**Background**

Charter crews and private anglers who troll for tuna and marlin need a reel of the 50 lb class. The angler often fights the fish in a harness, with one hand for the crank and the drag. We want a lever drag trolling reel with a revolving spool. Its lever runs from free spool through a strike stop to full drag, and the angler can preset the drag.

**Goals**

- Hold at least 400 m of 0.9 mm line. Line as thin as 0.45 mm must not slip behind the spool.
- On a full spool, give at least 110 N of drag at strike and 170 N at full. Strike can be preset from 60 to 150 N.
- The lever swings at least 85 degrees, needs at most 70 N, stays where it is left and can't pass strike by accident.
- At free, the drag touches nothing at any preset.
- Retrieve at least 750 mm per crank turn, yet let the angler gain line against 125 N with at most 100 N at the hand, before losses.
- Keep its drag through a 200 m run at 5 m/s against 125 N.
- The crank turns back 30 degrees at most.
- Sound an alarm when line runs out, which can be switched off.

**Constraints**

- 1,500 a year. A premium product: life and feel come before price.
- At most 2.6 kg, and 280 mm wide over the crank's grip.
- Fits a 30 mm rod seat whose hoods take a foot 18.5 mm wide and 74 mm long, and a rod clamp on two M6 studs, 45.6 mm apart across the rod.
- Takes harness clips of 5 mm wire, a 600 N harness pull with the clamp fitted, and 200 N on the crank's grip.
- Daily salt spray and sun.
- The maker has a general machine shop with turning, milling, gear cutting, grinding, cutting of sheet and pressing. Suppliers do casting, forging, moulding, heat treatment, springs, plating and anodising.

## Design

**What the line asks for**

1. **Spool.** The flanges are 94.5 mm across and 76.4 mm apart at the rim, on a 27.5 mm arbor. Filled to 89 mm, that holds about 380 cm³. Line of 0.9 mm, laid square, takes 0.81 cm³ a metre, so about 470 m fit.
2. **Loads.** At the fill's 44.5 mm radius, 125 N is 5.6 N m. I rate full drag at 200 N, which is 8.9 N m, and size the drag for it. With the preset right in it reaches about 230 N, or 10.2 N m, which the anti-reverse must hold. The crank is sized for 200 N at the grip.

**Fast line and hard pulling from one crank**

3. **Two ratios.** A single 2:1 gear retrieves only 559 mm a turn and still needs 5.56 × 2 / 0.084 = 132 N on an 84 mm crank. It fails both ways. I use 47:15 (3.13) for speed and 35:27 (1.30) for power, both of module 1 at 31 mm centres.
4. **Shifting.** Sliding each pair out of mesh would take at least 13 mm, the two meshing widths together. Instead both pairs stay in mesh, and a key in the crank shaft moves 5.5 mm between pockets in the gears' faces. A push rod through the crank's centre selects low gear; a sprung latch holds it, and releasing the latch brings back high gear. A spring lets the key wait for a pocket.
5. **Pinions.** The high pinion's root is 13.3 mm across. A separate one on the 10 mm shaft would leave 1.65 mm under the teeth, so it is cut on the shaft. Its turned-down teeth are the low pinion's spline.

**A drag that lets go completely**

6. **One rotor, two faces.** An aluminium rotor on the spool is pinched between two 316 plates lined with carbon cloth, 58 to 76 mm across. At 880 N of thrust, 35 N of it lost to the release spring, and a friction of 0.15, drag is 2 × 0.15 × 845 × 33.5 / 44.5 = 191 N. A single face would need twice the thrust and bring the lever to about 90 N.
7. **Heat.** The run makes 200 m × 125 N = 25 kJ. The 31 g rotor alone would heat by some 890 K, so it is clamped to the spool's rim and leads the heat there.
8. **Free spool.** A spring parts the plates by 0.75 mm, and the inner plate's hub takes the spool along, so both linings stand clear. With the preset right in, 0.5 mm remains: 0.3 and 0.2 mm.
9. **Springs.** Four stiff disc springs and one soft one turn lever travel into force. The soft one lies flat from about 460 N and keeps light settings gentle. I estimate 595 N at strike and 880 N at full, 0.39 mm of lift further on. The preset's last 0.25 mm adds some 0.25 × (880 − 595) / 0.39 = 183 N, and 1,063 N of thrust makes about 230 N of drag.

**A lever that stays put**

10. **Cam.** One even ramp for the whole 2.34 mm of lift would need a lead of 8.4 mm. It would hold by only 1.2 times at a friction of 0.08. So notches close the gap, then the ramps have leads of 7 mm to strike and 4.4 mm beyond. On the steeper one, each newton of thrust turns the cam back with 7 / 2π = 1.1 N mm, while the bronze cam washer and the rollers resist with about 1.6.
11. **Effort.** At full and a friction of 0.1, 880 × (0.70 + 1.37 + 0.62) / 51.7 = 46 N at the lever.
12. **Preset and strike.** A knob on a 0.75 mm thread shifts the springs 0.25 mm in and 0.7 mm out, between fixed stops. A tooth on the quadrant stops a pin in the lever at strike; a 2.5 mm press on a button lets it pass.

**Thin line, salt and a harness**

13. **Frame.** Side plates on separate posts would add the posts' errors to the spool's gap. A one-piece barrel has its 95 mm bore cut in one chucking, which centres both plates and leaves 0.25 mm round the spool.
14. **Anti-reverse.** Two pawls hold a 14-tooth ratchet on the drag's far side. One pawl may carry 8.9 N m / 13.9 mm = 640 N, and some 740 N with the preset right in, where full drag is about 230 N. So the ratchet and the posts are hardened 420. The 420 pieces sit under cover, in grease.
15. **Foot and lugs.** The harness pulls 116 mm above the rod seat: 600 N gives 70 N m, or 940 N at the ends of a 74 mm foot. That is work for the clamp, so the 316 foot has M6 ears. The 316 lugs have eyes of 12 × 6 mm for the clips.
16. **Crank.** The hub sits on a 12 mm square and four dowels carry the arm. The grip turns on an 8.94 mm spindle, which sees 200 N × 42 mm / 70 mm³ = 120 MPa at its root, nominally. The notch effect of the 0.4 mm fillet there, and fatigue, have to be worked out before release.
17. **Alarm.** A sprung pawl clicks on a toothed wheel on the spool. A quarter turn of a sealed button engages it.

**Making 1,500 a year**

- Frame, side plates, gear cover, spool, rotor, drag cover, knob, lever, crank hub and arm: 6061-T6, turned and milled, then anodised. The anodiser laser-marks the frame's warning. Milled inside corners are round, and the hub's square is broached. In the handle plate, the crank's bore and the one that centres the gear cover are cut in one set-up. Casting or forging dies for each of them wouldn't pay at this volume.
- Drag plates, rods, buttons, screws: turned 316, with flats milled or broached.
- Foot, latch cover: milled 316. Lugs: cut from 316 plate and ground. Springs: coiled from 301 wire.
- Gears, shafts, cam, ratchet: 420, cut, hardened and ground where they run.
- Quadrant, pawls, latch, key, click wheel: laser-cut sheet, so one thickness each.
- Cam follower, cam washer, bush, grip sleeve: turned phosphor bronze.
- Linings and lever washer: die-cut.
- Grip, its core and cap, quadrant spacer: moulded. The core's fins and the spacer's ends have draft.
- Bought: bearings 6801, 6901, 7901 and F8-16M, disc springs, screws, dowels, clips, O-rings.

**Assembly**

1. Screw the foot to the frame.
2. Build up the crank shaft, follower and spool shaft on the bench.
3. Fit bush, greased cam washer, click button, cam, follower, both shafts, gear cover and click pawl to the handle plate. Put it on the frame, slide its lug in from above and screw it down.
4. From the far end, insert float spring, spool with its bearings, inner plate, release spring, rotor, outer plate and drag cover.
5. Fit bearing, ratchet and pawls to the far plate in full view. Plug it on, slide its lug in from above and screw it down.
6. Add lever washer, spacer, lever, quadrant, strike stop and button.
7. Add disc springs, thrust bearing, knob and its screw.
8. Fit hub, arm, crank screw, latch, cover and grip. Set the drag against a scale.

**Check against the brief**

- Capacity: met, about 470 m.
- Thin line: 0.25 mm gap at rest, an estimated 0.39 mm under full drag; to be tested.
- Drag: about 127 N at strike and 191 N at full; to be tested, as friction on hard-anodised aluminium is assumed.
- Preset: an estimated 50 to 169 N at strike; to be tested. The stack's scatter can exceed the reserve, so about one reel in fifty may need other discs or linings. The knob has no clicks.
- Lever swing: met, 100 degrees. Effort: 46 N, about 55 N with the preset right in; to be tested.
- Lever stays set: missed with the preset right in, where drags under about 40 N may creep. Otherwise to be tested. At that setting the linings touch after 0.5 mm, while the cam's notches are still rising. Before release, notches that end sooner have to be worked out, with more lever swing and a longer quadrant. The model doesn't have them.
- Strike stop: met, as the pin overlaps the tooth by 1.3 mm until the button is pressed.
- Free spool: clear on nominal sizes, but with the preset right in one lining has only 0.2 mm; to be tested against the stack's scatter.
- Retrieve: met, 876 mm. Hand force: met, 86 N in low gear.
- 200 m run: to be tested.
- Turning back: met in gear, about 20 degrees in low plus a few of play. Missed during a shift: the crank is free until the key finds a pocket, and these are 60 degrees apart. A second ratchet on the crank would cure that, but in high gear, with the preset right in, it may have to carry 10.2 × 3.13 = 32 N m. The model doesn't have one. Question to the buyer: is this freedom acceptable, as the first ratchet still holds the line?
- Alarm: drawn, with 30 clicks a turn of the spool, and the button switches it off. Its loudness isn't shown and has to be tested at sea.
- Mass: estimated at 2.35 kg, to be weighed. Width: met, about 253 mm.
- Rod seat, studs and clips: met, with a foot of 18.5 × 74 mm, M6 ears 45.6 mm apart and 6 mm eyes for the 5 mm wire.
- Harness: to be tested with the clamp. The foot alone holds only an estimated 280 N. Nobody should clip in without the clamp, so the frame's top bar, between the lugs, is to be laser-marked "Fit rod clamp before harness", to be read from the angler's side. The marking isn't in the model yet.
- 200 N on the grip: to be tested.
- Salt and sun: to be tested; the 420 pieces depend on their grease.
- Life and feel: not shown; wear of the linings, cam washer and pawls needs an endurance test, and the feel a trial by anglers.
- Price: not costed. The frame's windows face five ways, which costs set-ups.

design.py (build123d, millimetres) builds the pieces and their assembly, and ends with product, the parts list, where each made piece names the folder of its shop programs. Its other words: bodies: what moves as one, the first standing still; joins: how the copies of a body hold; joints: a tree, each at 0 in the pose drawn; after: joints that move first; holds_by: the pair that keeps a setting, or hand, or load; stops: copies that meet at the end of a range; couples: gears, screws, belts and cables; followers: pushed along until they touch; springs: their two ends; order: each copy with the way it comes from, and how far; show: about six seconds of the product at work; stands: false if it is held, hung or bolted down; mounted: what a wall, door or bench holds; carries: the load of its use; yearly: how many are made in a year; spec: the ratings, loads, sizes and flows of such a product; aside: pushed off its place meanwhile. Part 1 of 3:

FILE: design.py
"""In each piece's own frame +Z runs along the spool toward the crank, +Y is up and +X points to the rod's tip."""
from functools import cache
from math import acos, cos, degrees, pi, radians, sin, tan

from build123d import *


CUT = Mode.SUBTRACT
PLAY, PRESS, END_PLAY, EDGE, BUTTON_ROUND, END_TAP = 0.05, 0.06, 0.1, 0.3, 1.5, 8.5
RELIEF, RELIEF_UNDER, RELIEF_OVER = 1.3, 1.1, 0.4  # behind a thread: width, and off the diameter of a screw and of a nut
CLEAR = {2: 2.4, 2.5: 2.9, 3: 3.4, 4: 4.5}

# Frame and its windows; the lower windows are drawn as seen square to WINDOW_ANGLE
FRAME_D, FRAME_END_D, FRAME_L = 110, 108, 94
FRAME_BORE, FRAME_BELLY, FRAME_LAND = 95, 98.4, 8
WINDOW_X, WINDOW_R, WINDOW_CHAMFER, WINDOW_ANGLE, WINDOW_REACH = 40.7, 6, 1.8, -45, 42
SILL, SILL_END, TOP_BAR, TOP_BAR_END = -4.7, -0.8, -9.3, -12.3
VEE_TIP, VEE_CORNER, VEE_TOP, VEE_R = -16, (23.5, 21.7), 29, 8
SIDE_WINDOW = [(WINDOW_X, -9.5, 5.2), (WINDOW_X, 45.5, 7.3), (9.5, -18.3, 5.2)]
BOLT_R, BOLT_SEAT, BOLT_L, RECESS_W = 50.5, 7, 14, 6.6
FAR_BOLTS = (90, -5, 185, 245, -65)
HANDLE_BOLTS = FAR_BOLTS[:-1]
SPIGOT_D, SPIGOT_L, PLATE_BORE = 94.9, 1.5, 91.6
LUG_T, LUG_TIP_T, LUG_BASE, LUG_TAPER, LUG_TOP, LUG_ROUND = 5.8, 2.2, 45.4, 53, 64.7, 1.5
LUG_W, LUG_CROWN, EYE, EYE_Y = 57, 14, (12, 6), 57.7  # outline of the lug

# Foot: the tongue mates with a 30 mm rod seat, the ears with the M6 studs of the rod clamp that takes the harness's pull
FOOT_T, FOOT_BLOCK, FOOT_R, EAR_W, EAR_FACES, STUD_SPAN = 6.5, (40.6, 32), 5, 11, (-5.6, -0.8), 45.6
TONGUE_W, TONGUE_SOLE, TONGUE_CROWN, ROD_SEAT_D, ROD_SEAT_TOP = 18.5, 14.6, 2.6, 30, -3.6
TONGUE_BOTTOM, TONGUE_BEVEL, TONGUE_ROOT, TONGUE_TIP = -5.5, 1.5, 1.2, -1
TONGUE_L, FOOT_SCREW_X, FOOT_SCREW_ANGLE, FOOT_SCREW_SINK, FOOT_SINK = 74, 14.7, 9, 0.3, (10, 0.5)
AXIS_HEIGHT = FRAME_D / 2 + FOOT_T

# Handle plate, heights from its seam
DOME_H, DOME_D, DOME_R, SHOULDER_H, PLATE_FILLET = 22, 102, 15, 18, 2
MODULE, HIGH_TEETH, LOW_TEETH, TOOTH_SHIFT, BACKLASH = 1, (47, 15), (35, 27), 0.4, 0.1
CENTRES, CRANK_ANGLE = MODULE * sum(HIGH_TEETH) / 2, -52
BOX_D, BOX_BACK, BOX_TOP, BOX_CHAMFER, BOX_BLEND, PAD_D = 63, 12, 33, (5, 3), 15, 42
BOSS_D, WEB_TOP, CRANK_BOSS_D, CRANK_BOSS_TOP, BOSS_CHAMFER = 34.5, 38.7, 27, 44.5, 0.8
LEDGE, FLOOR, FLOOR_D, GEAR_FLOOR, GEAR_ROOM, REBATE_D, GUIDE_REACH, GUIDE_END = 13.5, 19, 78, 25.5, 51, 58, 18.2, 30.5
# Inside of the gear cover, which carries the pinion bearing and the clicker
BRIDGE, PINION_BEARING_AT, PINION_BOSS_D, LIP_D, GEAR_RELIEF, HEAD_RELIEF = (4.3, 7.3), 0.5, 29, 21, 38.5, (20, 5.6)
COVER_SCREW_R, COVER_LEG_D, COVER_TAP, COVER_SEAM, COVER_LEAD_IN = 42.5, 6.2, 5.5, 0.2, 0.5

# Far plate, depths from its seam
FAR_SHOULDER, FAR_CREASE, FAR_H, FAR_R = (53, 8.8), (43, 15), 20, 4
FAR_WALL, FAR_FLOOR, FAR_FLOOR_D, FAR_RECESS = 6.5, 11.2, 76, (20, 0.6)

# Spool, from the middle of the frame
SPOOL_D, ARBOR_D, FLANGE_ROOT, FLANGE_RIM, SPOOL_FILLET, BAND_D, BAND_W = 94.5, 27.5, 30.3, 38.2, 18, 28.2, 10
# Inside of the spool and the drag
SPOOL_END, SPOOL_FAR_END, SPOOL_BOSS, SPOOL_BORE, SLIDE, FLOAT_L, FLOAT_GAP, COLLAR_D, TUBE_BORE = 43, -44.5, (44, 46), 17, 0.03, 7, 0.3, 14, 12.4
SPOOL_BEARING, END_BEARING, THRUST_BEARING, THRUST_WASHER_T = (12, 21, 5), (12, 24, 6), (8, 16, 5), 1.6  # 6801; 6901 and 7901; F8-16M
DRAG_FACE, DRAG_D, TRACK_D, DISC_T, ROTOR_D, ROTOR_T, ROTOR_SCREW_R = -43, 76, 58, 0.8, 90, 3, 41.9
DRAG_RIM, DRAG_BACK, DRAG_L, DRAG_HUB_D, DRAG_GAP, PIN_BOSS_D, INNER_BOSS, OUTER_BOSS = 2.5, 4, 8, 20, 0.7, 50, 3.1, 0.9
RELEASE_D, RELEASE_DEPTH, DRIVE_PIN, DRIVE_PIN_DEPTH, DRIVE_PINS = 15, 1.9, (6, 10), 3, [(0, 20), (0, -20)]
COVER_L, COVER_T, COVER_HOLE, COVER_COUNTERBORE, ROTOR_TAP = 5.9, 1.2, 20.6, (4.8, 3), 4.8
SHAFT_TIP_D, SHAFT_NECK_D, SHAFT_FLATS, PLATE_HOLE, SHAFT_END, SPLINE, PINION_CLIP = 9, 10, 10, (12.1, 10.1), 55.5, (14.2, 16), (10, 20, 1.2)
RATCHET_TEETH, RATCHET_D, RATCHET_ROOT, RATCHET_ROUND, RATCHET_T, RATCHET_FIRST = 14, 32, 23.5, 1.3, 4, 91
RATCHET_SHOULDER, RATCHET_FLOOR, RATCHET_SQUARE, SOCKET_ROUND = (15, 0.5), 1, 16, 2.1
PAWL_PIVOT, PAWL_D, PAWL_T, POST_D, POST_L, POST_HEAD, POST_SLOT = (14.5, 17), 10.5, 2, 5.5, 3.7, (8.5, 1.2), (1, 0.8)
POST_THREAD, POST_RELIEF, POST_DEPTH, POST_TAP = (4, 0.5), (3.3, 0.9), 4.9, 5.7
PAWL_NOSE = [(-2, -1.2), (-8, -1.5), (-14.4, -5.6, RATCHET_ROUND), (-14.4, -0.9), (-2.2, 4.7)]
COIL_R, PAWL_LEG, PAWL_HOOK, ANCHOR_LEG, LEG_ANGLE, ANCHOR_D, ANCHOR_DEPTH = 3.2, 9, 2, 7, -29, 1, 3

# Cam and preset
SWING, STRIKE, CAM_LEADS, FREE_GAP, NOTCH_R = 50, 18, (7, 4.4), 0.75, 8  # the ramps' leads up to strike, and on to full
CAM_FACE, CAM_BACK, CAM_SEAT, CAM_D, CAM_FLANGE, CAM_ROOM, CAM_FLATS, CAM_LAND, RAMP_SPAN = 30.3, 35.2, 36.7, 24, 29.7, 30.5, 22, 0.8, 150
CAM_FILLET, CAM_WASHER = 0.5, (25.2, 30.3)
FOLLOWER_D, FOLLOWER_BORE, FOLLOWER_END, FOLLOWER_RING, FOLLOWER_ROOM, FOLLOWER_GROOVE = 20, 10.6, 24.5, 21, 16.3, (17.8, 3)
CAM_PIN, CAM_PIN_AT, ROLLER_BORE, ROLLER_D, ROLLER_L, PIN_ANGLE = (3, 12), 5.5, 3.05, 6, 4.5, CRANK_ANGLE + 90
# Four DIN 2093 A16 and one B16, which lies flat from 460 N: full stays near 1.5 times strike; as preset, 880 N and 595 N
STACK_FREE, STACK_L, SPRING_DISC, SOFT_DISC = 6.05, 5.2, (16, 8.2, 0.9), (0.6, 0.68)
PRESET_THREAD, FINE, PRESET_IN, PRESET_OUT = 19, 0.75, 0.25, 0.7
KNOB_AT, KNOB_D, KNOB_NECK_D, KNOB_NECK, KNOB_L, KNOB_DEPTH, KNOB_CHAMFER = 46.5, 28.5, 27, 6, 13, 11, 1.8
RING_AT, RING_GROOVE, KNOB_MOUTH, KNOB_SCREW_AT, KNOB_SCREW_L, DOG = 1.3, (21.6, 1.3), 6.4, 4.6, 4, (2, 1)

# Lever, heights from the back of its hub
LEVER_AT, LEVER_HUB_L, LEVER_KEY_L, LEVER_R, LEVER_ROUND, LEVER_WASHER_T = 40, 9.5, 5.2, 51.7, 2, 2
HEAD_D, HEAD_BACK, HEAD_FRONT, HEAD_FLAT, HEAD_SLOT, SLOT_R = 17.5, -21, -5, 46.3, (-14, -10.6), 49.6
LEVER_SIDE = [(14, 5.2), (14, 0), (18, 0), (18, -6.5), (28, -6.5, 60), (HEAD_FLAT + 2, -9.2), (HEAD_FLAT + 2, -3.4)]
LEVER_ROOT_W, LEVER_TIP_W = 18, 13.5
STRIKE_COLLAR_L, BUTTON_D, BUTTON_L, BUTTON_OUT = 7, 12, 8, 5
STRIKE_TRAVEL, STRIKE_THREAD, STRIKE_SPIGOT, STEM_D, WAIST, CATCH_D, CATCH_L, BUTTON_CUP = 2.5, 8, 5, 3, (4, 2.2), 7, 6, 3.5
SPACER_H, SPACER_T, SPACER_R, SPACER_FOOT_R, SPACER_FOOT_H, SPACER_SPAN = 4.5, 2.2, 46, 48.7, 8.7, 56
QUADRANT_T, QUADRANT_IN, QUADRANT_R, LOBE_R, QUADRANT_END, LOBE_END = 1.5, 39.5, 47.8, 52, 13, 30.2
QUADRANT_SCREW_R, QUADRANT_SCREWS, QUADRANT_SPOT = 43.5, (20, 160), (4, 2)
STOP_T, STOP_R, STOP_SPAN, STOP_SCREW, STOP_BOSS_D = 1, 42.8, (65, 92), 82, 5.8  # the stop's own angles: the lever at strike is at 90
TOOTH_R, TOOTH_SPAN, TOOTH_RAMP, TOOTH_LAND = 49.3, (74, 89), 15, 0.4

# Crank
HUB_AT, HUB_L, ARM_T, CRANK_R, ARM_D, ARM_TIP_D, ARM_CHAMFER, ARM_FLUTE, ARM_FLUTE_Y = 45, 18, 5, 84, 27.5, 15, 0.5, (34, 6), 36
HUB_FLOOR, FLUTE_DEPTH, ARM_PIN, ARM_PIN_XY, ARM_PIN_OUT, ARM_PIN_ROOM = 10, 1, (3, 8), (10, 3.3), 3.3, 0.7
LATCH_COVER_D, LATCH_COVER_T, LATCH_COVER_TAIL, LATCH_COVER_REACH = 19, 3, 16, 9.5
HEX_AF, HEX_L, SLEEVE_D = 12, 5, 11
# Two-speed drive
HIGH_GEAR_W, HIGH_GEAR_L, LOW_GEAR_W, LOW_PINION_AT, LOW_PINION_W, NEUTRAL, NEUTRAL_D, POCKET, POCKET_D = 7, 8, 8.6, 8.5, 6, 1.4, 26, 4, 16
KEY_L, KEY_W, KEY_TIP, KEY_T, KEY_SLOTS, KEY_STROKE, SHIFT, OVERTRAVEL = 22, 6, 5, 2.5, 6, 5.5, 7, 0.6
CRANK_D, CRANK_PLAY, CRANK_HEAD, CRANK_SQUARE, BUSH_D, BUSH_FLANGE = 15, 0.08, (19, 1.5), 12, 19, (22, 1)
CRANK_THREAD, CRANK_SCREW_L, CRANK_SCREW_HEAD, PIN_SPANNER_D, SPANNER_HOLES = 10, 11.5, (16, 2), 2, [(0, 6), (0, -6)]
ROD_D, ROD_COLLAR, ROD_SHANK, ROD_TAIL, ROD_NECK, ROD_HEAD_L, ROD_DOME, RETURN_L = 7, (8.8, 2.6), (5, 18), (3, 12), (5, 2.8), 0.6, 0.6, 10
LATCH_W, LATCH_T, LATCH_TOP, LATCH_END, LATCH_HOLE, LATCH_TRAVEL, LATCH_SPRING_L = 12, 2, 4.6, 11.2, (8.4, 8), 1.5, 7
SHANK_HOLE, ROD_HOLE, COLLAR_HOLE, KEY_HOLE, KEY_CLIP = 5.3, 7.2, 9.2, 3.2, (1.9, 4.5, 0.5)
LATCH_SCREWS, LATCH_SINK, LATCH_ROOM = [(-3.7, 12.5), (3.7, 12.5)], 4.5, 2.2
SPINDLE_D, SPINDLE_PLAY, SPINDLE_SPIGOT, SPINDLE_TAP, SPINDLE_COLLAR, SPINDLE_ROUND, SLEEVE_L = 9, 0.06, (8, 4.5), 2, 0.5, 0.4, 45

# Grip: its finger side and palm side, as height over the spindle and distance from the sleeve's end
GRIP_FRONT = [(-66, 33.8), (-43, 31.2), (-16, 28.7), (-6, 27.3), (4, 25.2), (14, 26.5), (23, 25), (31, 21), (37.5, 20.5)]
GRIP_BACK = [(-66, 64.8), (-43, 65), (-17, 62.4), (0, 57.8), (18, 51.7), (30, 46.7), (42, 41.7)]
GRIP_FULLNESS, GRIP_SECTIONS = 0.82, 22  # thickness over width
GRIP_ROUNDS, CAP_OVAL, CAP_AT, CAP_LEAN = (7, 5), (6.5, 13.5), 54.7, 17
SKIN, FIN, FIN_GAP = 2.5, 3, 4
CAP_SCREW, CAP_SCREW_Y, CAP_SCREW_TOP, CAP_SINK, CAP_PILOT = (2.2, 8, 3.8, -0.8), 10, 2.6, (4.4, 0.3), (1.8, 8.8)

# Clicker
CLICK_ANGLE, CLICK_PAD, CLICK_PIVOT, CLICK_TAIL, TAIL_ANGLE, CLICK_LIFT = 42, 2.3, (19.5, 24.6), (16, 3), -60, 6
CLICK_NOSE = [(-2, 0), (-17.2, 2.7), (-19.5, 0), (-21.8, 2.7), (-21.8, 5), (0, 4.5)]
CLICK_HEAD, CLICK_STEM_D, CLICK_CLIP, CLICK_GROOVE, BLADE, BLADE_REACH = (11, 7), 6, (4, 9, 0.7), (4.35, 1.3), (2, 5.4), 12
WHEEL_D, WHEEL_ROOT, WHEEL_BORE, WHEEL_TEETH, WHEEL_T, WHEEL_SCREW_R, WHEEL_SINK, WHEEL_TAP = 48, 45, 31, 30, 3, 19, 5.6, 5.7

# Torsion springs on the pawls' posts: wire, coils, pitch, bend radius, the anchor's hook, and degrees of preload
TORSION = {"Pawl spring": (0.4, 2, 0.45, 0.8, 6, 30), "Click spring": (0.6, 1, 0.65, 1, 7.5, 28)}

HALF = FRAME_L / 2
HIGH_GEAR_AT = GEAR_FLOOR - BUSH_FLANGE[1] - END_PLAY - HIGH_GEAR_L
LOW_GEAR_AT = HIGH_GEAR_AT - END_PLAY - LOW_GEAR_W
PINION_END, PINION_CLIP_AT = HIGH_GEAR_AT + HIGH_GEAR_W, LOW_PINION_AT - PLAY - PINION_CLIP[2]
CRANK_AT = LOW_GEAR_AT - END_PLAY
KEY_AT = LOW_GEAR_AT + LOW_GEAR_W - POCKET
KEY_CLIP_TOP = KEY_AT + KEY_STROKE - SHIFT  # the rod goes on past the key, so that it leaves the latch while the key is still pinched
ROD_AT = KEY_AT + KEY_T + ROD_TAIL[1] + ROD_SHANK[1]
ARM_AT = HUB_AT + HUB_L
ARM_FACE = ARM_AT + ARM_T
CRANK_L = ARM_AT - EDGE - CRANK_AT
SLEEVE_AT = ARM_FACE + HEX_L + SPINDLE_COLLAR + END_PLAY
SPINDLE_L = SLEEVE_AT + SLEEVE_L + END_PLAY - ARM_FACE
THRUST_AT = KNOB_AT + KNOB_DEPTH - THRUST_BEARING[2]
STACK_AT = THRUST_AT - STACK_L
FOLLOWER_L = KNOB_AT + KNOB_DEPTH - PRESET_IN - FOLLOWER_END
GROOVE_END = KNOB_AT + KNOB_SCREW_AT + DOG[0] / 2 + PRESET_OUT - FOLLOWER_END
ROLLER_AT = CAM_FACE - ROLLER_D / 2
ROTOR_SEAT, OUTER_FACE = DRAG_FACE - DISC_T, DRAG_FACE - 2 * DISC_T - ROTOR_T
COVER_AT = ROTOR_SEAT - ROTOR_T - COVER_L
FLOATING_AT, LOCATING_AT = DRAG_FACE + DRAG_L + FLOAT_GAP, HALF + PINION_BEARING_AT - FLOAT_L - SPOOL_BEARING[2]
FLOATING_SEAT = FLOATING_AT + SPOOL_BEARING[2] + END_PLAY
RATCHET_AT = RATCHET_SHOULDER[1] - HALF - FAR_FLOOR
OUTER_L = OUTER_FACE - RATCHET_AT - RATCHET_FLOOR
OUTER_SQUARE_AT = OUTER_FACE - RATCHET_AT - RATCHET_T - EDGE
BUTTON_AT = STRIKE_COLLAR_L + BUTTON_OUT - BUTTON_L
CLICK_CLIP_AT, CLICK_SEAL_AT = FLOOR - END_PLAY - CLICK_CLIP[2], (FLOOR + DOME_H) / 2
JOURNALS = [(SHAFT_TIP_D - SLIDE, EDGE - HALF - FAR_FLOOR - END_BEARING[2], DRAG_FACE), (SPOOL_BEARING[0] - SLIDE, DRAG_FACE, HALF + PINION_CLIP_AT - PLAY),
            (THRUST_BEARING[0] - SLIDE, HALF + STACK_AT, HALF + SHAFT_END)]
KEY_SLOT_END, SQUARE_AT, CRANK_TAP = KEY_AT + KEY_T + KEY_STROKE + 0.4 - CRANK_AT, ARM_AT - HUB_FLOOR - CRANK_AT, CRANK_L - CRANK_SCREW_L + 2
NOTCH_ANGLE = PIN_ANGLE + 90 - SWING
STRIKE_LIFT = CAM_LEADS[0] * STRIKE / 360
FULL_LIFT, FREE_DROP = STRIKE_LIFT + CAM_LEADS[1] * (SWING - STRIKE) / 360, STACK_FREE - STACK_L + FREE_GAP


def polar(r, angle):
    return r * cos(radians(angle)), r * sin(radians(angle))


def xy(place):
    return tuple(place.position)[:2]


FLIP = Rot(Y=180)
CRANK_XY = polar(CENTRES, CRANK_ANGLE)
COVER_SCREWS = [polar(COVER_SCREW_R, CRANK_ANGLE + a) for a in (60, 180, 300)]
QUADRANT_HOLES = [polar(QUADRANT_SCREW_R, a) for a in QUADRANT_SCREWS]
STOP_HOLE = polar(STOP_R, STOP_SCREW - STRIKE)
ROTOR_HOLES = [polar(ROTOR_SCREW_R, a) for a in range(30, 360, 60)]
WHEEL_HOLES = [polar(WHEEL_SCREW_R, a) for a in (90, 210, 330)]
ARM_PINS = [(i * ARM_PIN_XY[0], j * ARM_PIN_XY[1]) for i in (1, -1) for j in (1, -1)]
PAWLS = [Rot(Z=a) * Pos(*PAWL_PIVOT) for a in (0, 180)]
ANCHORS = [at * Rot(Z=LEG_ANGLE) * Pos(ANCHOR_LEG, -COIL_R) for at in PAWLS]
CLICK_POST = Rot(Z=CLICK_ANGLE) * FLIP * Pos(*CLICK_PIVOT)
CLICK_ANCHOR = CLICK_POST * Rot(Z=90) * Pos(ANCHOR_LEG, -COIL_R)
CLICK_AT = CLICK_POST * Rot(Z=TAIL_ANGLE) * Pos(BLADE_REACH, (CLICK_TAIL[1] + BLADE[1]) / 2) * FLIP
CAP_SEAT = Pos(Z=CAP_AT) * Rot(X=-CAP_LEAN)
CAP_SCREWS = [CAP_SEAT * Pos(0, y, CAP_SCREW_TOP) for y in (CAP_SCREW_Y, -CAP_SCREW_Y)]
FOOT_SEAT = Plane((0, -FRAME_D / 2, 0), x_dir=(0, 0, -1), z_dir=(0, 1, 0)).location
FOOT_SCREWS = [Pos(i * FOOT_SCREW_X, 0, FRAME_D / 2) * Rot(X=180 + j * FOOT_SCREW_ANGLE) * Pos(Z=AXIS_HEIGHT - FOOT_SCREW_SINK) for i in (1, -1) for j in (1, -1)]


# Features and outlines that several pieces share

def boss(d, z0, z1, *places, mode=Mode.ADD):
    """Cylinders along Z."""
    with Locations(*places or [(0, 0)]), Locations((0, 0, (z0 + z1) / 2)):
        Cylinder(d / 2, abs(z1 - z0), mode=mode)


def bore(d, z0, z1, *places):
    boss(d, z0, z1, *places, mode=CUT)


def prism(sketch, z0, z1, mode=Mode.ADD):
    extrude(Pos(Z=z0) * sketch, abs(z1 - z0), dir=(0, 0, z1 - z0), mode=mode)


def flats(across, z0, z1, count=2):
    with Locations((0, 0, (z0 + z1) / 2)), PolarLocations(across, count, 90):
        Box(across, 2 * across, abs(z1 - z0), mode=CUT)

def rims(part, *circles):
    """The circular edges of these diameters and heights."""
    return [e for e in part.edges().filter_by(GeomType.CIRCLE) for d, z in circles if abs(2 * e.radius - d) + abs(e.center().Z - z) < 0.01]


def round_corners(sketch, radius, *points):
    fillet([sketch.vertices().sort_by_distance((*p, 0))[0] for p in points], radius)


def outline(*corners):
    """A polygon; a corner's third number is its radius."""
    with BuildSketch() as s:
        Polygon(*[c[:2] for c in corners], align=None)
        for c in corners:
            if len(c) == 3:
                round_corners(s, c[2], c[:2])
    return s.sketch


def turned(*corners, mode=Mode.ADD):
    revolve(Plane.XZ * outline(*corners), Axis.Z, mode=mode)

def pear(d0, d1, reach):
    """Two circles, the second along +Y, and their tangents."""
    lean = degrees(acos((d0 - d1) / 2 / reach))
    (y0, x0), (y1, x1) = polar(d0 / 2, lean), polar(d1 / 2, lean)
    with BuildSketch() as s:
        with BuildLine():
            ThreePointArc((-x0, y0), (0, -d0 / 2), (x0, y0))
            ThreePointArc((x1, reach + y1), (0, reach + d1 / 2), (-x1, reach + y1))
            mirror(Line((x0, y0), (x1, reach + y1)), Plane.YZ)
        make_face()
    return s.sketch


def sector(r0, r1, a0, a1):
    with BuildSketch() as s:
        with BuildLine():
            for r in (r0, r1):
                CenterArc((0, 0), r, a0, a1 - a0)
            for a in (a0, a1):
                Line(polar(r0, a), polar(r1, a))
        make_face()
    return s.sketch


def double_d(d, across):
    with BuildSketch() as s:
        Circle(d / 2)
        Rectangle(2 * d, across, mode=Mode.INTERSECT)
    return s.sketch


def ring(inside, outside, length):
    """Washers, sleeves and coil springs."""
    with BuildPart() as p:
        boss(outside, 0, length)
        bore(inside, 0, length)
    return p.part


# Frame, foot and side plates

def facing(angle):
    """The plane through the spool's axis that looks toward this angle."""
    return Plane((0, 0, 0), x_dir=(0, 0, -1), z_dir=(*polar(1, angle), 0))


def barrel():
    with BuildPart() as p:
        with BuildSketch(Plane.YZ):
            with BuildLine():
                crown = ThreePointArc((FRAME_END_D / 2, -HALF), (FRAME_D / 2, 0), (FRAME_END_D / 2, HALF))
                Polyline(crown @ 1, (0, HALF), (0, -HALF), crown @ 0)
            make_face()
        revolve(axis=Axis.Z)
    return p.part


def frame_belly():
    with BuildLine():
        return ThreePointArc((FRAME_BORE / 2, FRAME_LAND - HALF), (FRAME_BELLY / 2, 0), (FRAME_BORE / 2, HALF - FRAME_LAND))


def line_window(middle, end, reach):
    with BuildSketch() as s:
        with BuildLine():
            edge = ThreePointArc((-WINDOW_X, end), (0, middle), (WINDOW_X, end))
            Polyline(edge @ 1, (WINDOW_X, reach), (-WINDOW_X, reach), edge @ 0)
        make_face()
        round_corners(s, WINDOW_R, (WINDOW_X, end), (-WINDOW_X, end))
    return s.sketch


def lower_windows():
    x, y = VEE_CORNER
    with BuildSketch() as s:
        with BuildLine():
            ThreePointArc((x, y), (0, VEE_TOP), (-x, y))
            Polyline((-x, y), (0, VEE_TIP), (x, y))
        make_face()
        fillet(s.vertices(), VEE_R)
        add([outline(*[(side * u, v, r) for u, v, r in SIDE_WINDOW]) for side in (1, -1)])
    return s.sketch


def windows():
    """The front windows, by the angle from which each is seen; the rear ones are alike."""
    return {0: line_window(SILL, SILL_END, WINDOW_REACH), 90: line_window(TOP_BAR, TOP_BAR_END, -WINDOW_REACH), WINDOW_ANGLE: lower_windows()}


def make_frame():
    with BuildPart() as p:
        add(barrel())
        with BuildSketch(Plane.YZ):
            with BuildLine():
                add(belly := frame_belly())
                Polyline(belly @ 1, (FRAME_BORE / 2, HALF), (0, HALF), (0, -HALF), (FRAME_BORE / 2, -HALF), belly @ 0)
            make_face()
        revolve(axis=Axis.Z, mode=CUT)
        for angle, window in windows().items():
            for plane in (facing(angle), Plane(Rot(Y=180) * facing(angle).location)):
                extrude(plane * window, FRAME_D, dir=plane.z_dir, mode=CUT)
        outside = max(p.faces().filter_by(lambda f: len(f.inner_wires()) == 8), key=lambda f: f.area)
        chamfer([e for wire in outside.inner_wires() for e in wire.edges()], WINDOW_CHAMFER)
        for end, angles in ((1, HANDLE_BOLTS), (-1, FAR_BOLTS)):
            bore(3, end * HALF, end * (HALF - BOLT_L + BOLT_SEAT - 1), *[polar(BOLT_R, a) for a in angles])
        bore(4, 0, -15, *[FOOT_SEAT * at for at in FOOT_SCREWS])
    return p.part


def foot_plan():
    with BuildSketch() as s:
        RectangleRounded(*FOOT_BLOCK, FOOT_R)
        SlotCenterToCenter(STUD_SPAN, EAR_W)
        round_corners(s, 2.2, *[(i * FOOT_BLOCK[0] / 2, j * EAR_W / 2) for i in (1, -1) for j in (1, -1)])
    return s.sketch


def make_foot():
    side, sole, bevel = TONGUE_W / 2, TONGUE_SOLE / 2 + 0.2, TONGUE_BOTTOM + TONGUE_BEVEL
    with BuildPart() as p:
        for y, top in ((-TONGUE_L / 2, TONGUE_TIP), (0, TONGUE_ROOT), (TONGUE_L / 2, TONGUE_TIP)):
            with BuildSketch(Plane.XZ.offset(y)):
                with BuildLine():
                    crown = ThreePointArc((side, top - TONGUE_CROWN), (0, top), (-side, top - TONGUE_CROWN))
                    Polyline(crown @ 1, (-side, bevel), (-sole, TONGUE_BOTTOM), (sole, TONGUE_BOTTOM), (side, bevel), crown @ 0)
                make_face()
        loft(ruled=True)
        with BuildPart():
            extrude(foot_plan(), 2 * FOOT_T, both=True)
            with Locations(Pos(Z=FRAME_D / 2) * Rot(0, -90, 0)):
                Cylinder(AXIS_HEIGHT, FRAME_L, mode=Mode.INTERSECT)
        add(FOOT_SEAT.inverse() * barrel(), mode=CUT)
        with BuildSketch(mode=Mode.PRIVATE) as ears, GridLocations(FOOT_BLOCK[0] + 2 * EAR_W, 0, 2, 1):
            Rectangle(2 * EAR_W, FOOT_BLOCK[1])
        for face, beyond in zip(EAR_FACES, (-2 * FOOT_T, FOOT_T)):
            prism(ears.sketch, face, beyond, CUT)
        bore(ROD_SEAT_D, -TONGUE_L, TONGUE_L, Pos(Z=ROD_SEAT_TOP - ROD_SEAT_D / 2) * Rot(X=90))
        bore(6, -2 * FOOT_T, FOOT_T, (STUD_SPAN / 2, 0), (-STUD_SPAN / 2, 0))
        with Locations(*FOOT_SCREWS), Locations((0, 0, FOOT_SINK[1])):
            CounterSinkHole(CLEAR[4] / 2, FOOT_SINK[0] / 2, 2 * FOOT_T, 90)
    return p.part


def lug_outline():
    with BuildSketch() as s:
        with BuildLine():
            crown = CenterArc((0, LUG_TOP - LUG_CROWN), LUG_CROWN, 50, 80)
            Polyline(crown @ 1, (-LUG_W / 2, LUG_BASE + 0.5), (-LUG_W / 2, LUG_BASE), (LUG_W / 2, LUG_BASE), (LUG_W / 2, LUG_BASE + 0.5), crown @ 0)
        make_face()
        Circle(FRAME_BORE / 2 + 0.2, mode=CUT)
        with Locations((0, EYE_Y)):
            SlotOverall(*EYE, mode=CUT)
    return s.sketch


def make_harness_lug():
    with BuildPart() as p:
        prism(lug_outline(), 0, LUG_T)
        taper = outline((LUG_TAPER, LUG_T), (LUG_TOP + PLAY, LUG_TIP_T, LUG_ROUND), (LUG_TOP + PLAY, 0), (2 * LUG_TOP, LUG_T))
        extrude(Plane.YZ * taper, LUG_W, both=True, mode=CUT)
        bore(CLEAR[3], 0, LUG_T, (0, BOLT_R))
    return p.part


def lug_slot():
    with BuildSketch() as s:
        with Locations((0, LUG_BASE - END_PLAY)):
            Rectangle(LUG_W + 10, 12, align=(Align.CENTER, Align.MIN))
        Circle(SPIGOT_D / 2, mode=CUT)
    return s.sketch


def screw_recesses(angles):
    with BuildSketch() as s:
        for a in angles:
            SlotCenterPoint(polar(BOLT_R + 3, a), polar(BOLT_R, a), RECESS_W)
    return s.sketch


def plate_fixings(way, angles):
    """The lug's slot, and the recessed screw holes round a side plate."""
    prism(lug_slot(), 0, way * LUG_T, CUT)
    prism(screw_recesses(angles), way * BOLT_SEAT, way * BOX_TOP, CUT)
    bore(CLEAR[3], 0, way * BOLT_SEAT, *[polar(BOLT_R, a) for a in angles])


def gearbox_outline():
    with BuildSketch() as s:
        Circle(PAD_D / 2)
        with Locations(Pos(*CRANK_XY) * Rot(Z=180 + CRANK_ANGLE)):
            Circle(BOX_D / 2)
        fillet(s.vertices(), BOX_BLEND)
    return s.sketch


def cover_gap(width):
    """The strip toward the crank in which the gear cover stands in for the plate's rim."""
    return Rot(Z=CRANK_ANGLE) * outline((CENTRES, -width / 2), (FRAME_D, -width / 2), (FRAME_D, width / 2), (CENTRES, width / 2))


def handle_dome():
    with BuildPart() as p:
        turned((0, 0), (FRAME_END_D / 2, 0), (DOME_D / 2, DOME_H, DOME_R), (0, DOME_H))
    return Rot(Z=CRANK_ANGLE) * p.part


def shoulder_outline():
    with BuildSketch() as s:
        add(sector(FLOOR_D / 2, FRAME_END_D / 2, HANDLE_BOLTS[3] - 360, HANDLE_BOLTS[1]))
        rim = s.edges().sort_by(SortBy.LENGTH)[-1]
        chamfer(rim.vertices(), 3, 1, reference=rim)  # the ends run out
    return s.sketch


def web_outline():
    return Rot(Z=CRANK_ANGLE - 90) * pear(BOSS_D, CRANK_BOSS_D, CENTRES)


def guide_slots():
    with BuildSketch() as s:
        RectangleRounded(2 * GUIDE_REACH, CAM_PIN[0] + 0.1, 1.3, rotation=PIN_ANGLE)
    return s.sketch


def make_handle_plate():
    with BuildPart() as p:
        prism(gearbox_outline(), BOX_BACK, BOX_TOP)
        top = p.faces().sort_by(Axis.Z)[-1]
        chamfer(top.edges(), *BOX_CHAMFER, reference=top)
        crown, skirt = handle_dome().split(Plane.XY.offset(BOX_BACK), Keep.BOTH)
        add(crown)
        fillet([e for e in p.edges(Select.NEW) if e.center().Z > BOX_BACK + 1], PLATE_FILLET)
        add(skirt)
        with BuildPart():
            prism(shoulder_outline(), 0, SHOULDER_H + PLATE_FILLET)
            cove = outline((BOX_D / 2, SHOULDER_H, PLATE_FILLET), (BOX_D, SHOULDER_H), (BOX_D, DOME_H), (BOX_D / 2, DOME_H))
            revolve(Pos(*CRANK_XY) * (Plane.YZ * cove), Axis((*CRANK_XY, 0), (0, 0, 1)), mode=CUT)
        boss(SPIGOT_D, -SPIGOT_L, 0)
        prism(web_outline(), DOME_H, WEB_TOP)
        boss(CRANK_BOSS_D, WEB_TOP, CRANK_BOSS_TOP, CRANK_XY)
        chamfer(rims(p, (CRANK_BOSS_D, CRANK_BOSS_TOP)), BOSS_CHAMFER)
        plate_fixings(1, HANDLE_BOLTS)
        turned((0, -SPIGOT_L), (PLATE_BORE / 2 + COVER_LEAD_IN, -SPIGOT_L), (PLATE_BORE / 2, COVER_LEAD_IN - SPIGOT_L), (PLATE_BORE / 2, LEDGE), (0, LEDGE), mode=CUT)
        bore(FLOOR_D, 0, FLOOR)
        bore(CAM_ROOM, 0, CAM_SEAT)
        bore(CAM_D, 0, WEB_TOP)
        bore(GEAR_ROOM, BOX_BACK, GEAR_FLOOR, CRANK_XY)
        bore(BUSH_D, GEAR_FLOOR, CRANK_BOSS_TOP, CRANK_XY)
        prism(cover_gap(REBATE_D + 0.1), -SPIGOT_L, BOX_BACK, CUT)
        bore(REBATE_D, BOX_BACK, LEDGE, CRANK_XY)
        prism(guide_slots(), FLOOR, GUIDE_END, CUT)
        with Locations(Pos(*xy(CLICK_AT), DOME_H)):
            CounterSinkHole(CLICK_STEM_D / 2, CLICK_STEM_D / 2 + EDGE, DOME_H - LEDGE, 90)
        bore(3, LEDGE, LEDGE + COVER_TAP, *COVER_SCREWS)
        bore(3, LEDGE, DOME_H, *QUADRANT_HOLES)
        bore(2.5, LEDGE, DOME_H, STOP_HOLE)
        bore(QUADRANT_SPOT[0], DOME_H - QUADRANT_SPOT[1], DOME_H, STOP_HOLE, *QUADRANT_HOLES)
    return p.part


def bridge_outline():
    """A disc that centres itself in the handle plate, and its tongue out to the wall."""
    width = REBATE_D - 0.3
    with BuildSketch() as s:
        Circle((PLATE_BORE - PLAY) / 2)
        add(cover_gap(FRAME_D), mode=CUT)
        add(cover_gap(width) & Circle(FRAME_END_D / 2, mode=Mode.PRIVATE))
        round_corners(s, 2.6, *[xy(Rot(Z=CRANK_ANGLE) * Pos(CENTRES, side * width / 2)) for side in (1, -1)])
    return s.sketch


def make_gear_cover():
    """It seats at one level, on its legs and in the rebate; its wall stands clear of the frame and of the gearbox."""
    seat = END_BEARING[1] - 0.01
    with BuildPart() as p:
        with BuildSketch(Plane.XY.offset(COVER_SEAM)):
            Circle(FRAME_END_D / 2)
            add(cover_gap(REBATE_D - 0.3), mode=Mode.INTERSECT)
        extrude(amount=BOX_BACK - COVER_SEAM)
        add(Pos(*CRANK_XY, BOX_BACK - COVER_SEAM) * ring(REBATE_D - 0.4, FRAME_D, COVER_SEAM), mode=CUT)
        boss(REBATE_D - 0.4, BOX_BACK, LEDGE, CRANK_XY)
        bore(FRAME_BORE, 0, LEDGE)
        bore(GEAR_RELIEF, BRIDGE[1], LEDGE, CRANK_XY)
        prism(bridge_outline(), *BRIDGE)
        boss(COVER_LEG_D, BRIDGE[1], LEDGE, *COVER_SCREWS)
        boss(PINION_BOSS_D, PINION_BEARING_AT, BRIDGE[0])
        boss(PAWL_D, CLICK_PAD, BRIDGE[0], xy(CLICK_POST))
        bore(seat, 0, PINION_BEARING_AT + END_BEARING[2])
        chamfer(rims(p, (seat, PINION_BEARING_AT)), EDGE)
        bore(HEAD_RELIEF[0], HEAD_RELIEF[1], BRIDGE[1], CRANK_XY)
        for d, *places in ((LIP_D, (0, 0)), (CLEAR[3], *COVER_SCREWS), (POST_THREAD[0], xy(CLICK_POST)), (ANCHOR_D, xy(CLICK_ANCHOR)), (CLICK_STEM_D + 0.2, CLICK_AT)):
            bore(d, 0, LEDGE, *places)
    return p.part


def make_far_plate():
    shoulder, crease = [(r, -depth) for r, depth in (FAR_SHOULDER, FAR_CREASE)]
    seat = FAR_FLOOR + END_BEARING[2]
    with BuildPart() as p:
        with BuildSketch(Plane.XZ.rotated((0, 0, 30))) as s:
            with BuildLine():
                Polyline((0, -FAR_H), (0, 0), (FRAME_END_D / 2, 0), shoulder, crease)
                TangentArc((0, -FAR_H), crease, tangent=(1, 0))
            make_face()
            round_corners(s, FAR_R, shoulder)
        revolve(axis=Axis.Z)
        boss(SPIGOT_D, 0, SPIGOT_L)
        turned((0, SPIGOT_L), (PLATE_BORE / 2, SPIGOT_L), (PLATE_BORE / 2, -FAR_WALL), (FAR_FLOOR_D / 2, -FAR_FLOOR), (0, -FAR_FLOOR), mode=CUT)
        bore(END_BEARING[1] - 0.01, 0, -seat)
        chamfer(rims(p, (END_BEARING[1] - 0.01, -FAR_FLOOR)), EDGE)
        bore(FAR_RECESS[0], 0, -seat - FAR_RECESS[1])
        plate_fixings(-1, FAR_BOLTS)
        bore(POST_THREAD[0], 0, -FAR_FLOOR - POST_TAP, *PAWLS)
        bore(ANCHOR_D, 0, -FAR_FLOOR - ANCHOR_DEPTH, *ANCHORS)
    return p.part


# Spool and drag

def spool_section():
    rim, arbor = SPOOL_D / 2, ARBOR_D / 2
    with BuildSketch() as s:
        add(outline((0, SPOOL_FAR_END), (rim, SPOOL_FAR_END), (rim, -FLANGE_RIM, EDGE), (arbor, -FLANGE_ROOT, SPOOL_FILLET),
                    (arbor, FLANGE_ROOT, SPOOL_FILLET), (rim, FLANGE_RIM, EDGE), (rim, SPOOL_END), (0, SPOOL_END)))
        Rectangle(BAND_D / 2, BAND_W, align=(Align.MIN, Align.CENTER))  # knurled, to grip the first turns of line
    return s.sketch


def make_spool():
    seat, wall, floor = SPOOL_BEARING[1], DRAG_D / 2 + DRAG_GAP, DRAG_FACE + DRAG_GAP
    with BuildPart() as p:
        revolve(Plane.XZ * spool_section(), Axis.Z)
        boss(SPOOL_BOSS[0], SPOOL_END, SPOOL_BOSS[1])
        bore(SPOOL_BORE, SPOOL_FAR_END, SPOOL_END)
        bore(seat - 0.01, LOCATING_AT, SPOOL_BOSS[1])
        bore(seat, SPOOL_FAR_END, FLOATING_SEAT)
        bore(ROTOR_D + 0.1, SPOOL_FAR_END, ROTOR_SEAT)
        turned((0, ROTOR_SEAT), (wall, ROTOR_SEAT), (wall, floor + DRAG_RIM), (seat / 2, floor + DRAG_BACK), (0, floor + DRAG_BACK), mode=CUT)
        chamfer(rims(p, (seat - 0.01, SPOOL_BOSS[1]), (seat, floor + DRAG_BACK)), 0.5)
        bore(2.5, ROTOR_SEAT, ROTOR_SEAT + ROTOR_TAP, *ROTOR_HOLES)
        bore(2.5, SPOOL_BOSS[1] - WHEEL_TAP, SPOOL_BOSS[1], *WHEEL_HOLES)
    return p.part


def shaft_blank(stock=0):
    """The turned steps, with this stock on the journals."""
    with BuildPart() as p:
        for d, start, end in JOURNALS:
            boss(d + stock, start, end)
        boss(PINION_CLIP[0], 0, HALF + LOW_PINION_AT)  # groove for a DIN 6799 10 clip
        boss(SHAFT_NECK_D, HALF + LOW_PINION_AT, HALF + STACK_AT)
        chamfer(rims(p, *[(d + stock, z) for d, z in (JOURNALS[0][:2], JOURNALS[1][:2], JOURNALS[2][::2])]), EDGE + stock / 2)
    return p.part

def make_spool_shaft():
    """The high pinion is cut on the shaft; its teeth, turned down, are the low pinion's spline."""
    with BuildPart() as p:
        add(shaft_blank())
        prism(gear_outline(HIGH_TEETH[1], CRANK_ANGLE, TOOTH_SHIFT), HALF + LOW_PINION_AT, HALF + PINION_END)
        add(Pos(Z=HALF + LOW_PINION_AT) * ring(SPLINE[1], 2 * SPLINE[1], LOW_PINION_W), mode=CUT)
        flats(SHAFT_FLATS, DRAG_FACE, DRAG_FACE + DRAG_L, 4)
    return p.part


def make_bearing_sleeve():
    return ring(TUBE_BORE, COLLAR_D, LOCATING_AT - FLOATING_AT - SPOOL_BEARING[2])


def plate_square():
    return double_d(*PLATE_HOLE) & Rot(Z=90) * double_d(*PLATE_HOLE)


def make_inner_drag_plate():
    with BuildPart() as p:
        turned((0, 0), (DRAG_D / 2, 0), (DRAG_D / 2, DRAG_RIM), (DRAG_HUB_D / 2, DRAG_BACK), (0, DRAG_BACK))
        boss(DRAG_HUB_D, 0, DRAG_L - EDGE)
        boss(COLLAR_D, 0, DRAG_L)
        boss(PIN_BOSS_D, -INNER_BOSS, 0)
        bore(RELEASE_D + 1, -INNER_BOSS, 0)
        prism(plate_square(), 0, DRAG_L, CUT)
        bore(DRIVE_PIN[0] - 0.03, -INNER_BOSS, DRAG_BACK, *DRIVE_PINS)
    return p.part


def make_outer_drag_plate():
    """It plugs into the ratchet and slides on the inner plate's pins, so that a running fish doesn't bind the shaft."""
    with BuildPart() as p:
        boss(DRAG_D, 0, DRAG_RIM)
        boss(PIN_BOSS_D, -OUTER_BOSS, 0)
        boss(DRAG_HUB_D, 0, OUTER_L)
        chamfer(rims(p, (DRAG_HUB_D, OUTER_L)), 0.5)
        flats(RATCHET_SQUARE, OUTER_SQUARE_AT, OUTER_L, 4)
        bore(RELEASE_D + 1, -OUTER_BOSS, RELEASE_DEPTH)
        bore(SHAFT_TIP_D, 0, OUTER_L)
        bore(DRIVE_PIN[0] + 0.2, -OUTER_BOSS, DRAG_RIM, *DRIVE_PINS)
    return p.part


def make_friction_disc():
    return ring(TRACK_D, DRAG_D, DISC_T)


def make_drag_rotor():
    """It is clamped to the spool's rim, and leads the drag's heat into the spool."""
    with BuildPart() as p:
        add(ring(TRACK_D - 2, ROTOR_D, ROTOR_T))
        bore(CLEAR[2.5], 0, ROTOR_T, *ROTOR_HOLES)
    return p.part


def make_drag_cover():
    with BuildPart() as p:
        boss(ROTOR_D, 0, COVER_L)
        bore(DRAG_D + 2 * DRAG_GAP, COVER_T, COVER_L)
        bore(COVER_HOLE, 0, COVER_T)  # a narrow gap round the outer plate's hub throws spray off, and never brakes the spool
        bore(CLEAR[2.5], 0, COVER_L, *ROTOR_HOLES)
        bore(COVER_COUNTERBORE[0], 0, COVER_COUNTERBORE[1], *ROTOR_HOLES)
    return p.part


def make_ratchet():
    """It stays in the far bearing, between its pawls, when the far plate comes off."""
    (shoulder, step), hub = RATCHET_SHOULDER, END_BEARING[0] + 0.01
    end, angles = -step - END_BEARING[2], [RATCHET_FIRST + 360 * k / RATCHET_TEETH for k in range(RATCHET_TEETH)]
    with BuildPart() as p:
        prism(outline(*[corner for a in angles for corner in ((*polar(RATCHET_ROOT / 2, a), RATCHET_ROUND), polar(RATCHET_D / 2, a))]), 0, RATCHET_T)
        boss(shoulder, -step, 0)
        boss(hub, end, 0)
        chamfer(rims(p, (hub, end)), EDGE)
        with BuildSketch(Plane.XY.offset(RATCHET_FLOOR)):
            RectangleRounded(RATCHET_SQUARE + 0.15, RATCHET_SQUARE + 0.15, SOCKET_ROUND)
        extrude(amount=RATCHET_T, mode=CUT)
        bore(SHAFT_TIP_D, end, RATCHET_T)
    return p.part


def make_pawl():
    with BuildPart() as p:
        boss(PAWL_D, 0, PAWL_T)
        prism(outline(*PAWL_NOSE), 0, PAWL_T)
        bore(POST_D + 0.2, 0, PAWL_T)
    return p.part


def make_pawl_post():
    top = POST_L + POST_HEAD[1]
    with BuildPart() as p:
        boss(POST_THREAD[0], -POST_DEPTH, -POST_RELIEF[1])
        chamfer(p.edges().group_by(Axis.Z)[0], EDGE)
        boss(POST_RELIEF[0], -POST_RELIEF[1], 0)
        boss(POST_D, 0, POST_L)
        boss(POST_HEAD[0], POST_L, top)
        with Locations((0, 0, top)):
            Box(2 * POST_D, POST_SLOT[0], 2 * POST_SLOT[1], mode=CUT)
    return p.part


def make_torsion_spring(name):
    """Its coils lie evenly about z = 0."""
    wire, coils, pitch, bend, anchor, _ = TORSION[name]
    half = coils * pitch / 2
    with BuildPart() as p:
        add(Pos(Z=-half - pitch / 2) * ring(2 * COIL_R - wire - PLAY, 2 * COIL_R + wire + PLAY, 2 * half + pitch))
        for leg, z, hook in ((-PAWL_LEG, -half, PAWL_HOOK), (ANCHOR_LEG, half, anchor)):
            with BuildLine(Plane.XZ.offset(COIL_R)):
                FilletPolyline((0, z), (leg, z), (leg, z - hook), radius=bend)
            with BuildSketch(Plane.YZ), Locations((-COIL_R, z)):
                Circle(wire / 2)
            sweep()
    return p.part


# Cam, preset and lever

def cam_blank(stock=0):
    """A flange whose back slides on the cam washer, with this stock a side for grinding."""
    inside, tube, back, end = FOLLOWER_D / 2 - stock, (CAM_D - PLAY) / 2 + stock, CAM_BACK - CAM_FACE + stock, LEVER_AT + LEVER_KEY_L - CAM_FACE
    with BuildPart() as p:
        turned((inside, -CAM_LAND), (CAM_FLANGE / 2, -CAM_LAND), (CAM_FLANGE / 2, back), (tube, back, CAM_FILLET - stock), (tube, end), (inside, end))
    return p.part


def ramp_depth(lead, angle):
    """How far a ramp of this lead lies behind the cam's face, so many degrees from its notch; both leads meet at strike."""
    return lead * (SWING + STRIKE - angle) / 360 - STRIKE_LIFT


def make_cam():
    """The notches shut the free spool's gap and the drag rises on the ramps; with the preset right in, it already starts on the notches."""
    end = LEVER_AT + LEVER_KEY_L - CAM_FACE
    with BuildPart() as p:
        add(cam_blank())
        flats(CAM_FLATS - PLAY, end - LEVER_KEY_L, end)
        for lead in CAM_LEADS:
            with BuildPart(mode=Mode.PRIVATE) as ramp:
                with BuildLine():
                    Helix(lead, lead * RAMP_SPAN / 360, CAM_D / 2, lefthand=True)
                with BuildSketch(Plane.XZ), Locations((CAM_D / 2, 0)):
                    Rectangle(6, 3, align=(Align.CENTER, Align.MAX))
                sweep(is_frenet=True)
            for notch in (NOTCH_ANGLE, NOTCH_ANGLE + 180):
                add(Pos(Z=ramp_depth(lead, RAMP_SPAN)) * Rot(Z=notch + RAMP_SPAN) * ramp.part, mode=CUT)
        bore(2 * NOTCH_R, -CAM_FLANGE, CAM_FLANGE, Pos(Z=FREE_DROP - NOTCH_R) * Rot(Z=NOTCH_ANGLE) * Rot(Y=90))
    return p.part


def make_cam_washer():
    """It bears the drag's thrust, in grease; its friction grows with the drag and keeps the lever where it is set."""
    return ring(*CAM_WASHER, CAM_SEAT - CAM_BACK)


def make_cam_roller():
    return ring(ROLLER_BORE, ROLLER_D, ROLLER_L)


def make_cam_follower():
    """The knob's screw runs in its groove and ends the preset's way out; the knob's floor on its end, the way in."""
    root, width = FOLLOWER_GROOVE
    with BuildPart() as p:
        boss(FOLLOWER_D - PLAY, 0, GROOVE_END - width)
        boss(root, 0, GROOVE_END)
        boss(PRESET_THREAD, GROOVE_END, FOLLOWER_L)
        chamfer(rims(p, (FOLLOWER_D - PLAY, GROOVE_END - width), (PRESET_THREAD, FOLLOWER_L)), 0.5)
        bore(FOLLOWER_BORE, 0, FOLLOWER_L)
        bore(FOLLOWER_ROOM, FOLLOWER_RING, FOLLOWER_L)
        bore(CAM_PIN[0] - 0.02, -FOLLOWER_D, FOLLOWER_D, Pos(Z=ROLLER_AT - FOLLOWER_END) * Rot(X=90))
    return p.part


def make_preset_knob():
    with BuildPart() as p:
        boss(KNOB_NECK_D, 0, KNOB_NECK)
        boss(KNOB_D, KNOB_NECK, KNOB_L)  # knurled
        chamfer(rims(p, (KNOB_D, KNOB_L)), KNOB_CHAMFER)
        chamfer(rims(p, (KNOB_D, KNOB_NECK)), 0.5)
        bore(PRESET_THREAD, 0, KNOB_DEPTH)
        bore(FOLLOWER_D + 0.2, 0, KNOB_MOUTH)
        bore(PRESET_THREAD + RELIEF_OVER, KNOB_DEPTH - RELIEF, KNOB_DEPTH)
        bore(RING_GROOVE[0], RING_AT - RING_GROOVE[1] / 2, RING_AT + RING_GROOVE[1] / 2)
        bore(3, 0, KNOB_D, Pos(Z=KNOB_SCREW_AT) * Rot(Y=-90))
    return p.part


def make_drag_lever():
    with BuildPart() as p:
        prism(outline((-LEVER_ROOT_W / 2, 14), (LEVER_ROOT_W / 2, 14), (LEVER_TIP_W / 2, LEVER_R), (-LEVER_TIP_W / 2, LEVER_R)), HEAD_BACK, LEVER_HUB_L)
        extrude(Plane.YZ * outline(*LEVER_SIDE), LEVER_ROOT_W, both=True, mode=Mode.INTERSECT)
        bore(HEAD_D + 0.3, HEAD_FRONT, LEVER_HUB_L, (0, LEVER_R))
        with BuildSketch(Plane.XY.offset(HEAD_BACK)):
            with Locations((0, LEVER_R)):
                Circle(HEAD_D / 2)
            Rectangle(HEAD_D, 2 * HEAD_FLAT, mode=CUT)
        extrude(amount=HEAD_FRONT - HEAD_BACK)
        boss(BOSS_D, 0, LEVER_HUB_L)
        fillet(p.edges().group_by(Axis.Z)[0] + p.edges().group_by(Axis.Z)[-1], LEVER_ROUND)
        bore(2 * SLOT_R, *HEAD_SLOT)
        bore(KNOB_NECK_D + 0.4, LEVER_KEY_L, LEVER_HUB_L)
        prism(Rot(Z=90) * double_d(CAM_D, CAM_FLATS), 0, LEVER_KEY_L, CUT)
        bore(STRIKE_THREAD, HEAD_FRONT - STRIKE_SPIGOT - 1.2, HEAD_FRONT, (0, LEVER_R))
        bore(CATCH_D + 0.2, HEAD_BACK, HEAD_FRONT, (0, LEVER_R))
        bore(3, 0, BOSS_D, Pos(Z=LEVER_KEY_L / 2) * Rot(Y=-90))
    return p.part


def make_lever_washer():
    return ring(CAM_D + 0.2, BOSS_D - 0.5, LEVER_WASHER_T)  # closed-cell sponge, squeezed by a third


def make_strike_collar():
    with BuildPart() as p:
        boss(HEAD_D, 0, STRIKE_COLLAR_L)  # knurled
        fillet(rims(p, (HEAD_D, STRIKE_COLLAR_L)), BUTTON_ROUND)
        boss(STRIKE_THREAD - RELIEF_UNDER, -RELIEF, 0)
        boss(STRIKE_THREAD, -STRIKE_SPIGOT, -RELIEF)
        chamfer(rims(p, (STRIKE_THREAD, -STRIKE_SPIGOT)), 0.5)
        bore(BUTTON_D + 0.2, BUTTON_AT - STRIKE_TRAVEL, STRIKE_COLLAR_L)
        bore(STEM_D + 0.2, -STRIKE_SPIGOT, STRIKE_COLLAR_L)
    return p.part


def make_strike_button():
    with BuildPart() as p:
        boss(BUTTON_D, 0, BUTTON_L)
        fillet(rims(p, (BUTTON_D, BUTTON_L)), BUTTON_ROUND)
        bore(CATCH_D + 0.5, 0, BUTTON_CUP)
        bore(STEM_D, 0, BUTTON_L - 1)
    return p.part


def make_strike_pin():
    with BuildPart() as p:
        boss(CATCH_D, -CATCH_L, -WAIST[1])
        boss(WAIST[0], -WAIST[1], 0)
        boss(STEM_D + PRESS, 0, STRIKE_SPIGOT + BUTTON_AT + BUTTON_L - 1)  # knurled inside the button
        chamfer(p.edges().group_by(Axis.Z)[0] + p.edges().group_by(Axis.Z)[-1], EDGE)
    return p.part


def make_quadrant():
    with BuildPart() as p:
        with BuildSketch() as s:
            add(sector(QUADRANT_IN, QUADRANT_R, QUADRANT_END, 180 - QUADRANT_END))
            add(sector(QUADRANT_IN, LOBE_R, QUADRANT_END, LOBE_END))
            add(sector(QUADRANT_IN, LOBE_R, 180 - LOBE_END, 180 - QUADRANT_END))
            fillet(s.vertices().sort_by(Axis.Y)[:4], 3)
            round_corners(s, 0.8, polar(LOBE_R, LOBE_END), polar(LOBE_R, 180 - LOBE_END))
        extrude(amount=QUADRANT_T)
        bore(CLEAR[3], 0, QUADRANT_T, *QUADRANT_HOLES)
        bore(CLEAR[2.5], 0, QUADRANT_T, STOP_HOLE)
    return p.part
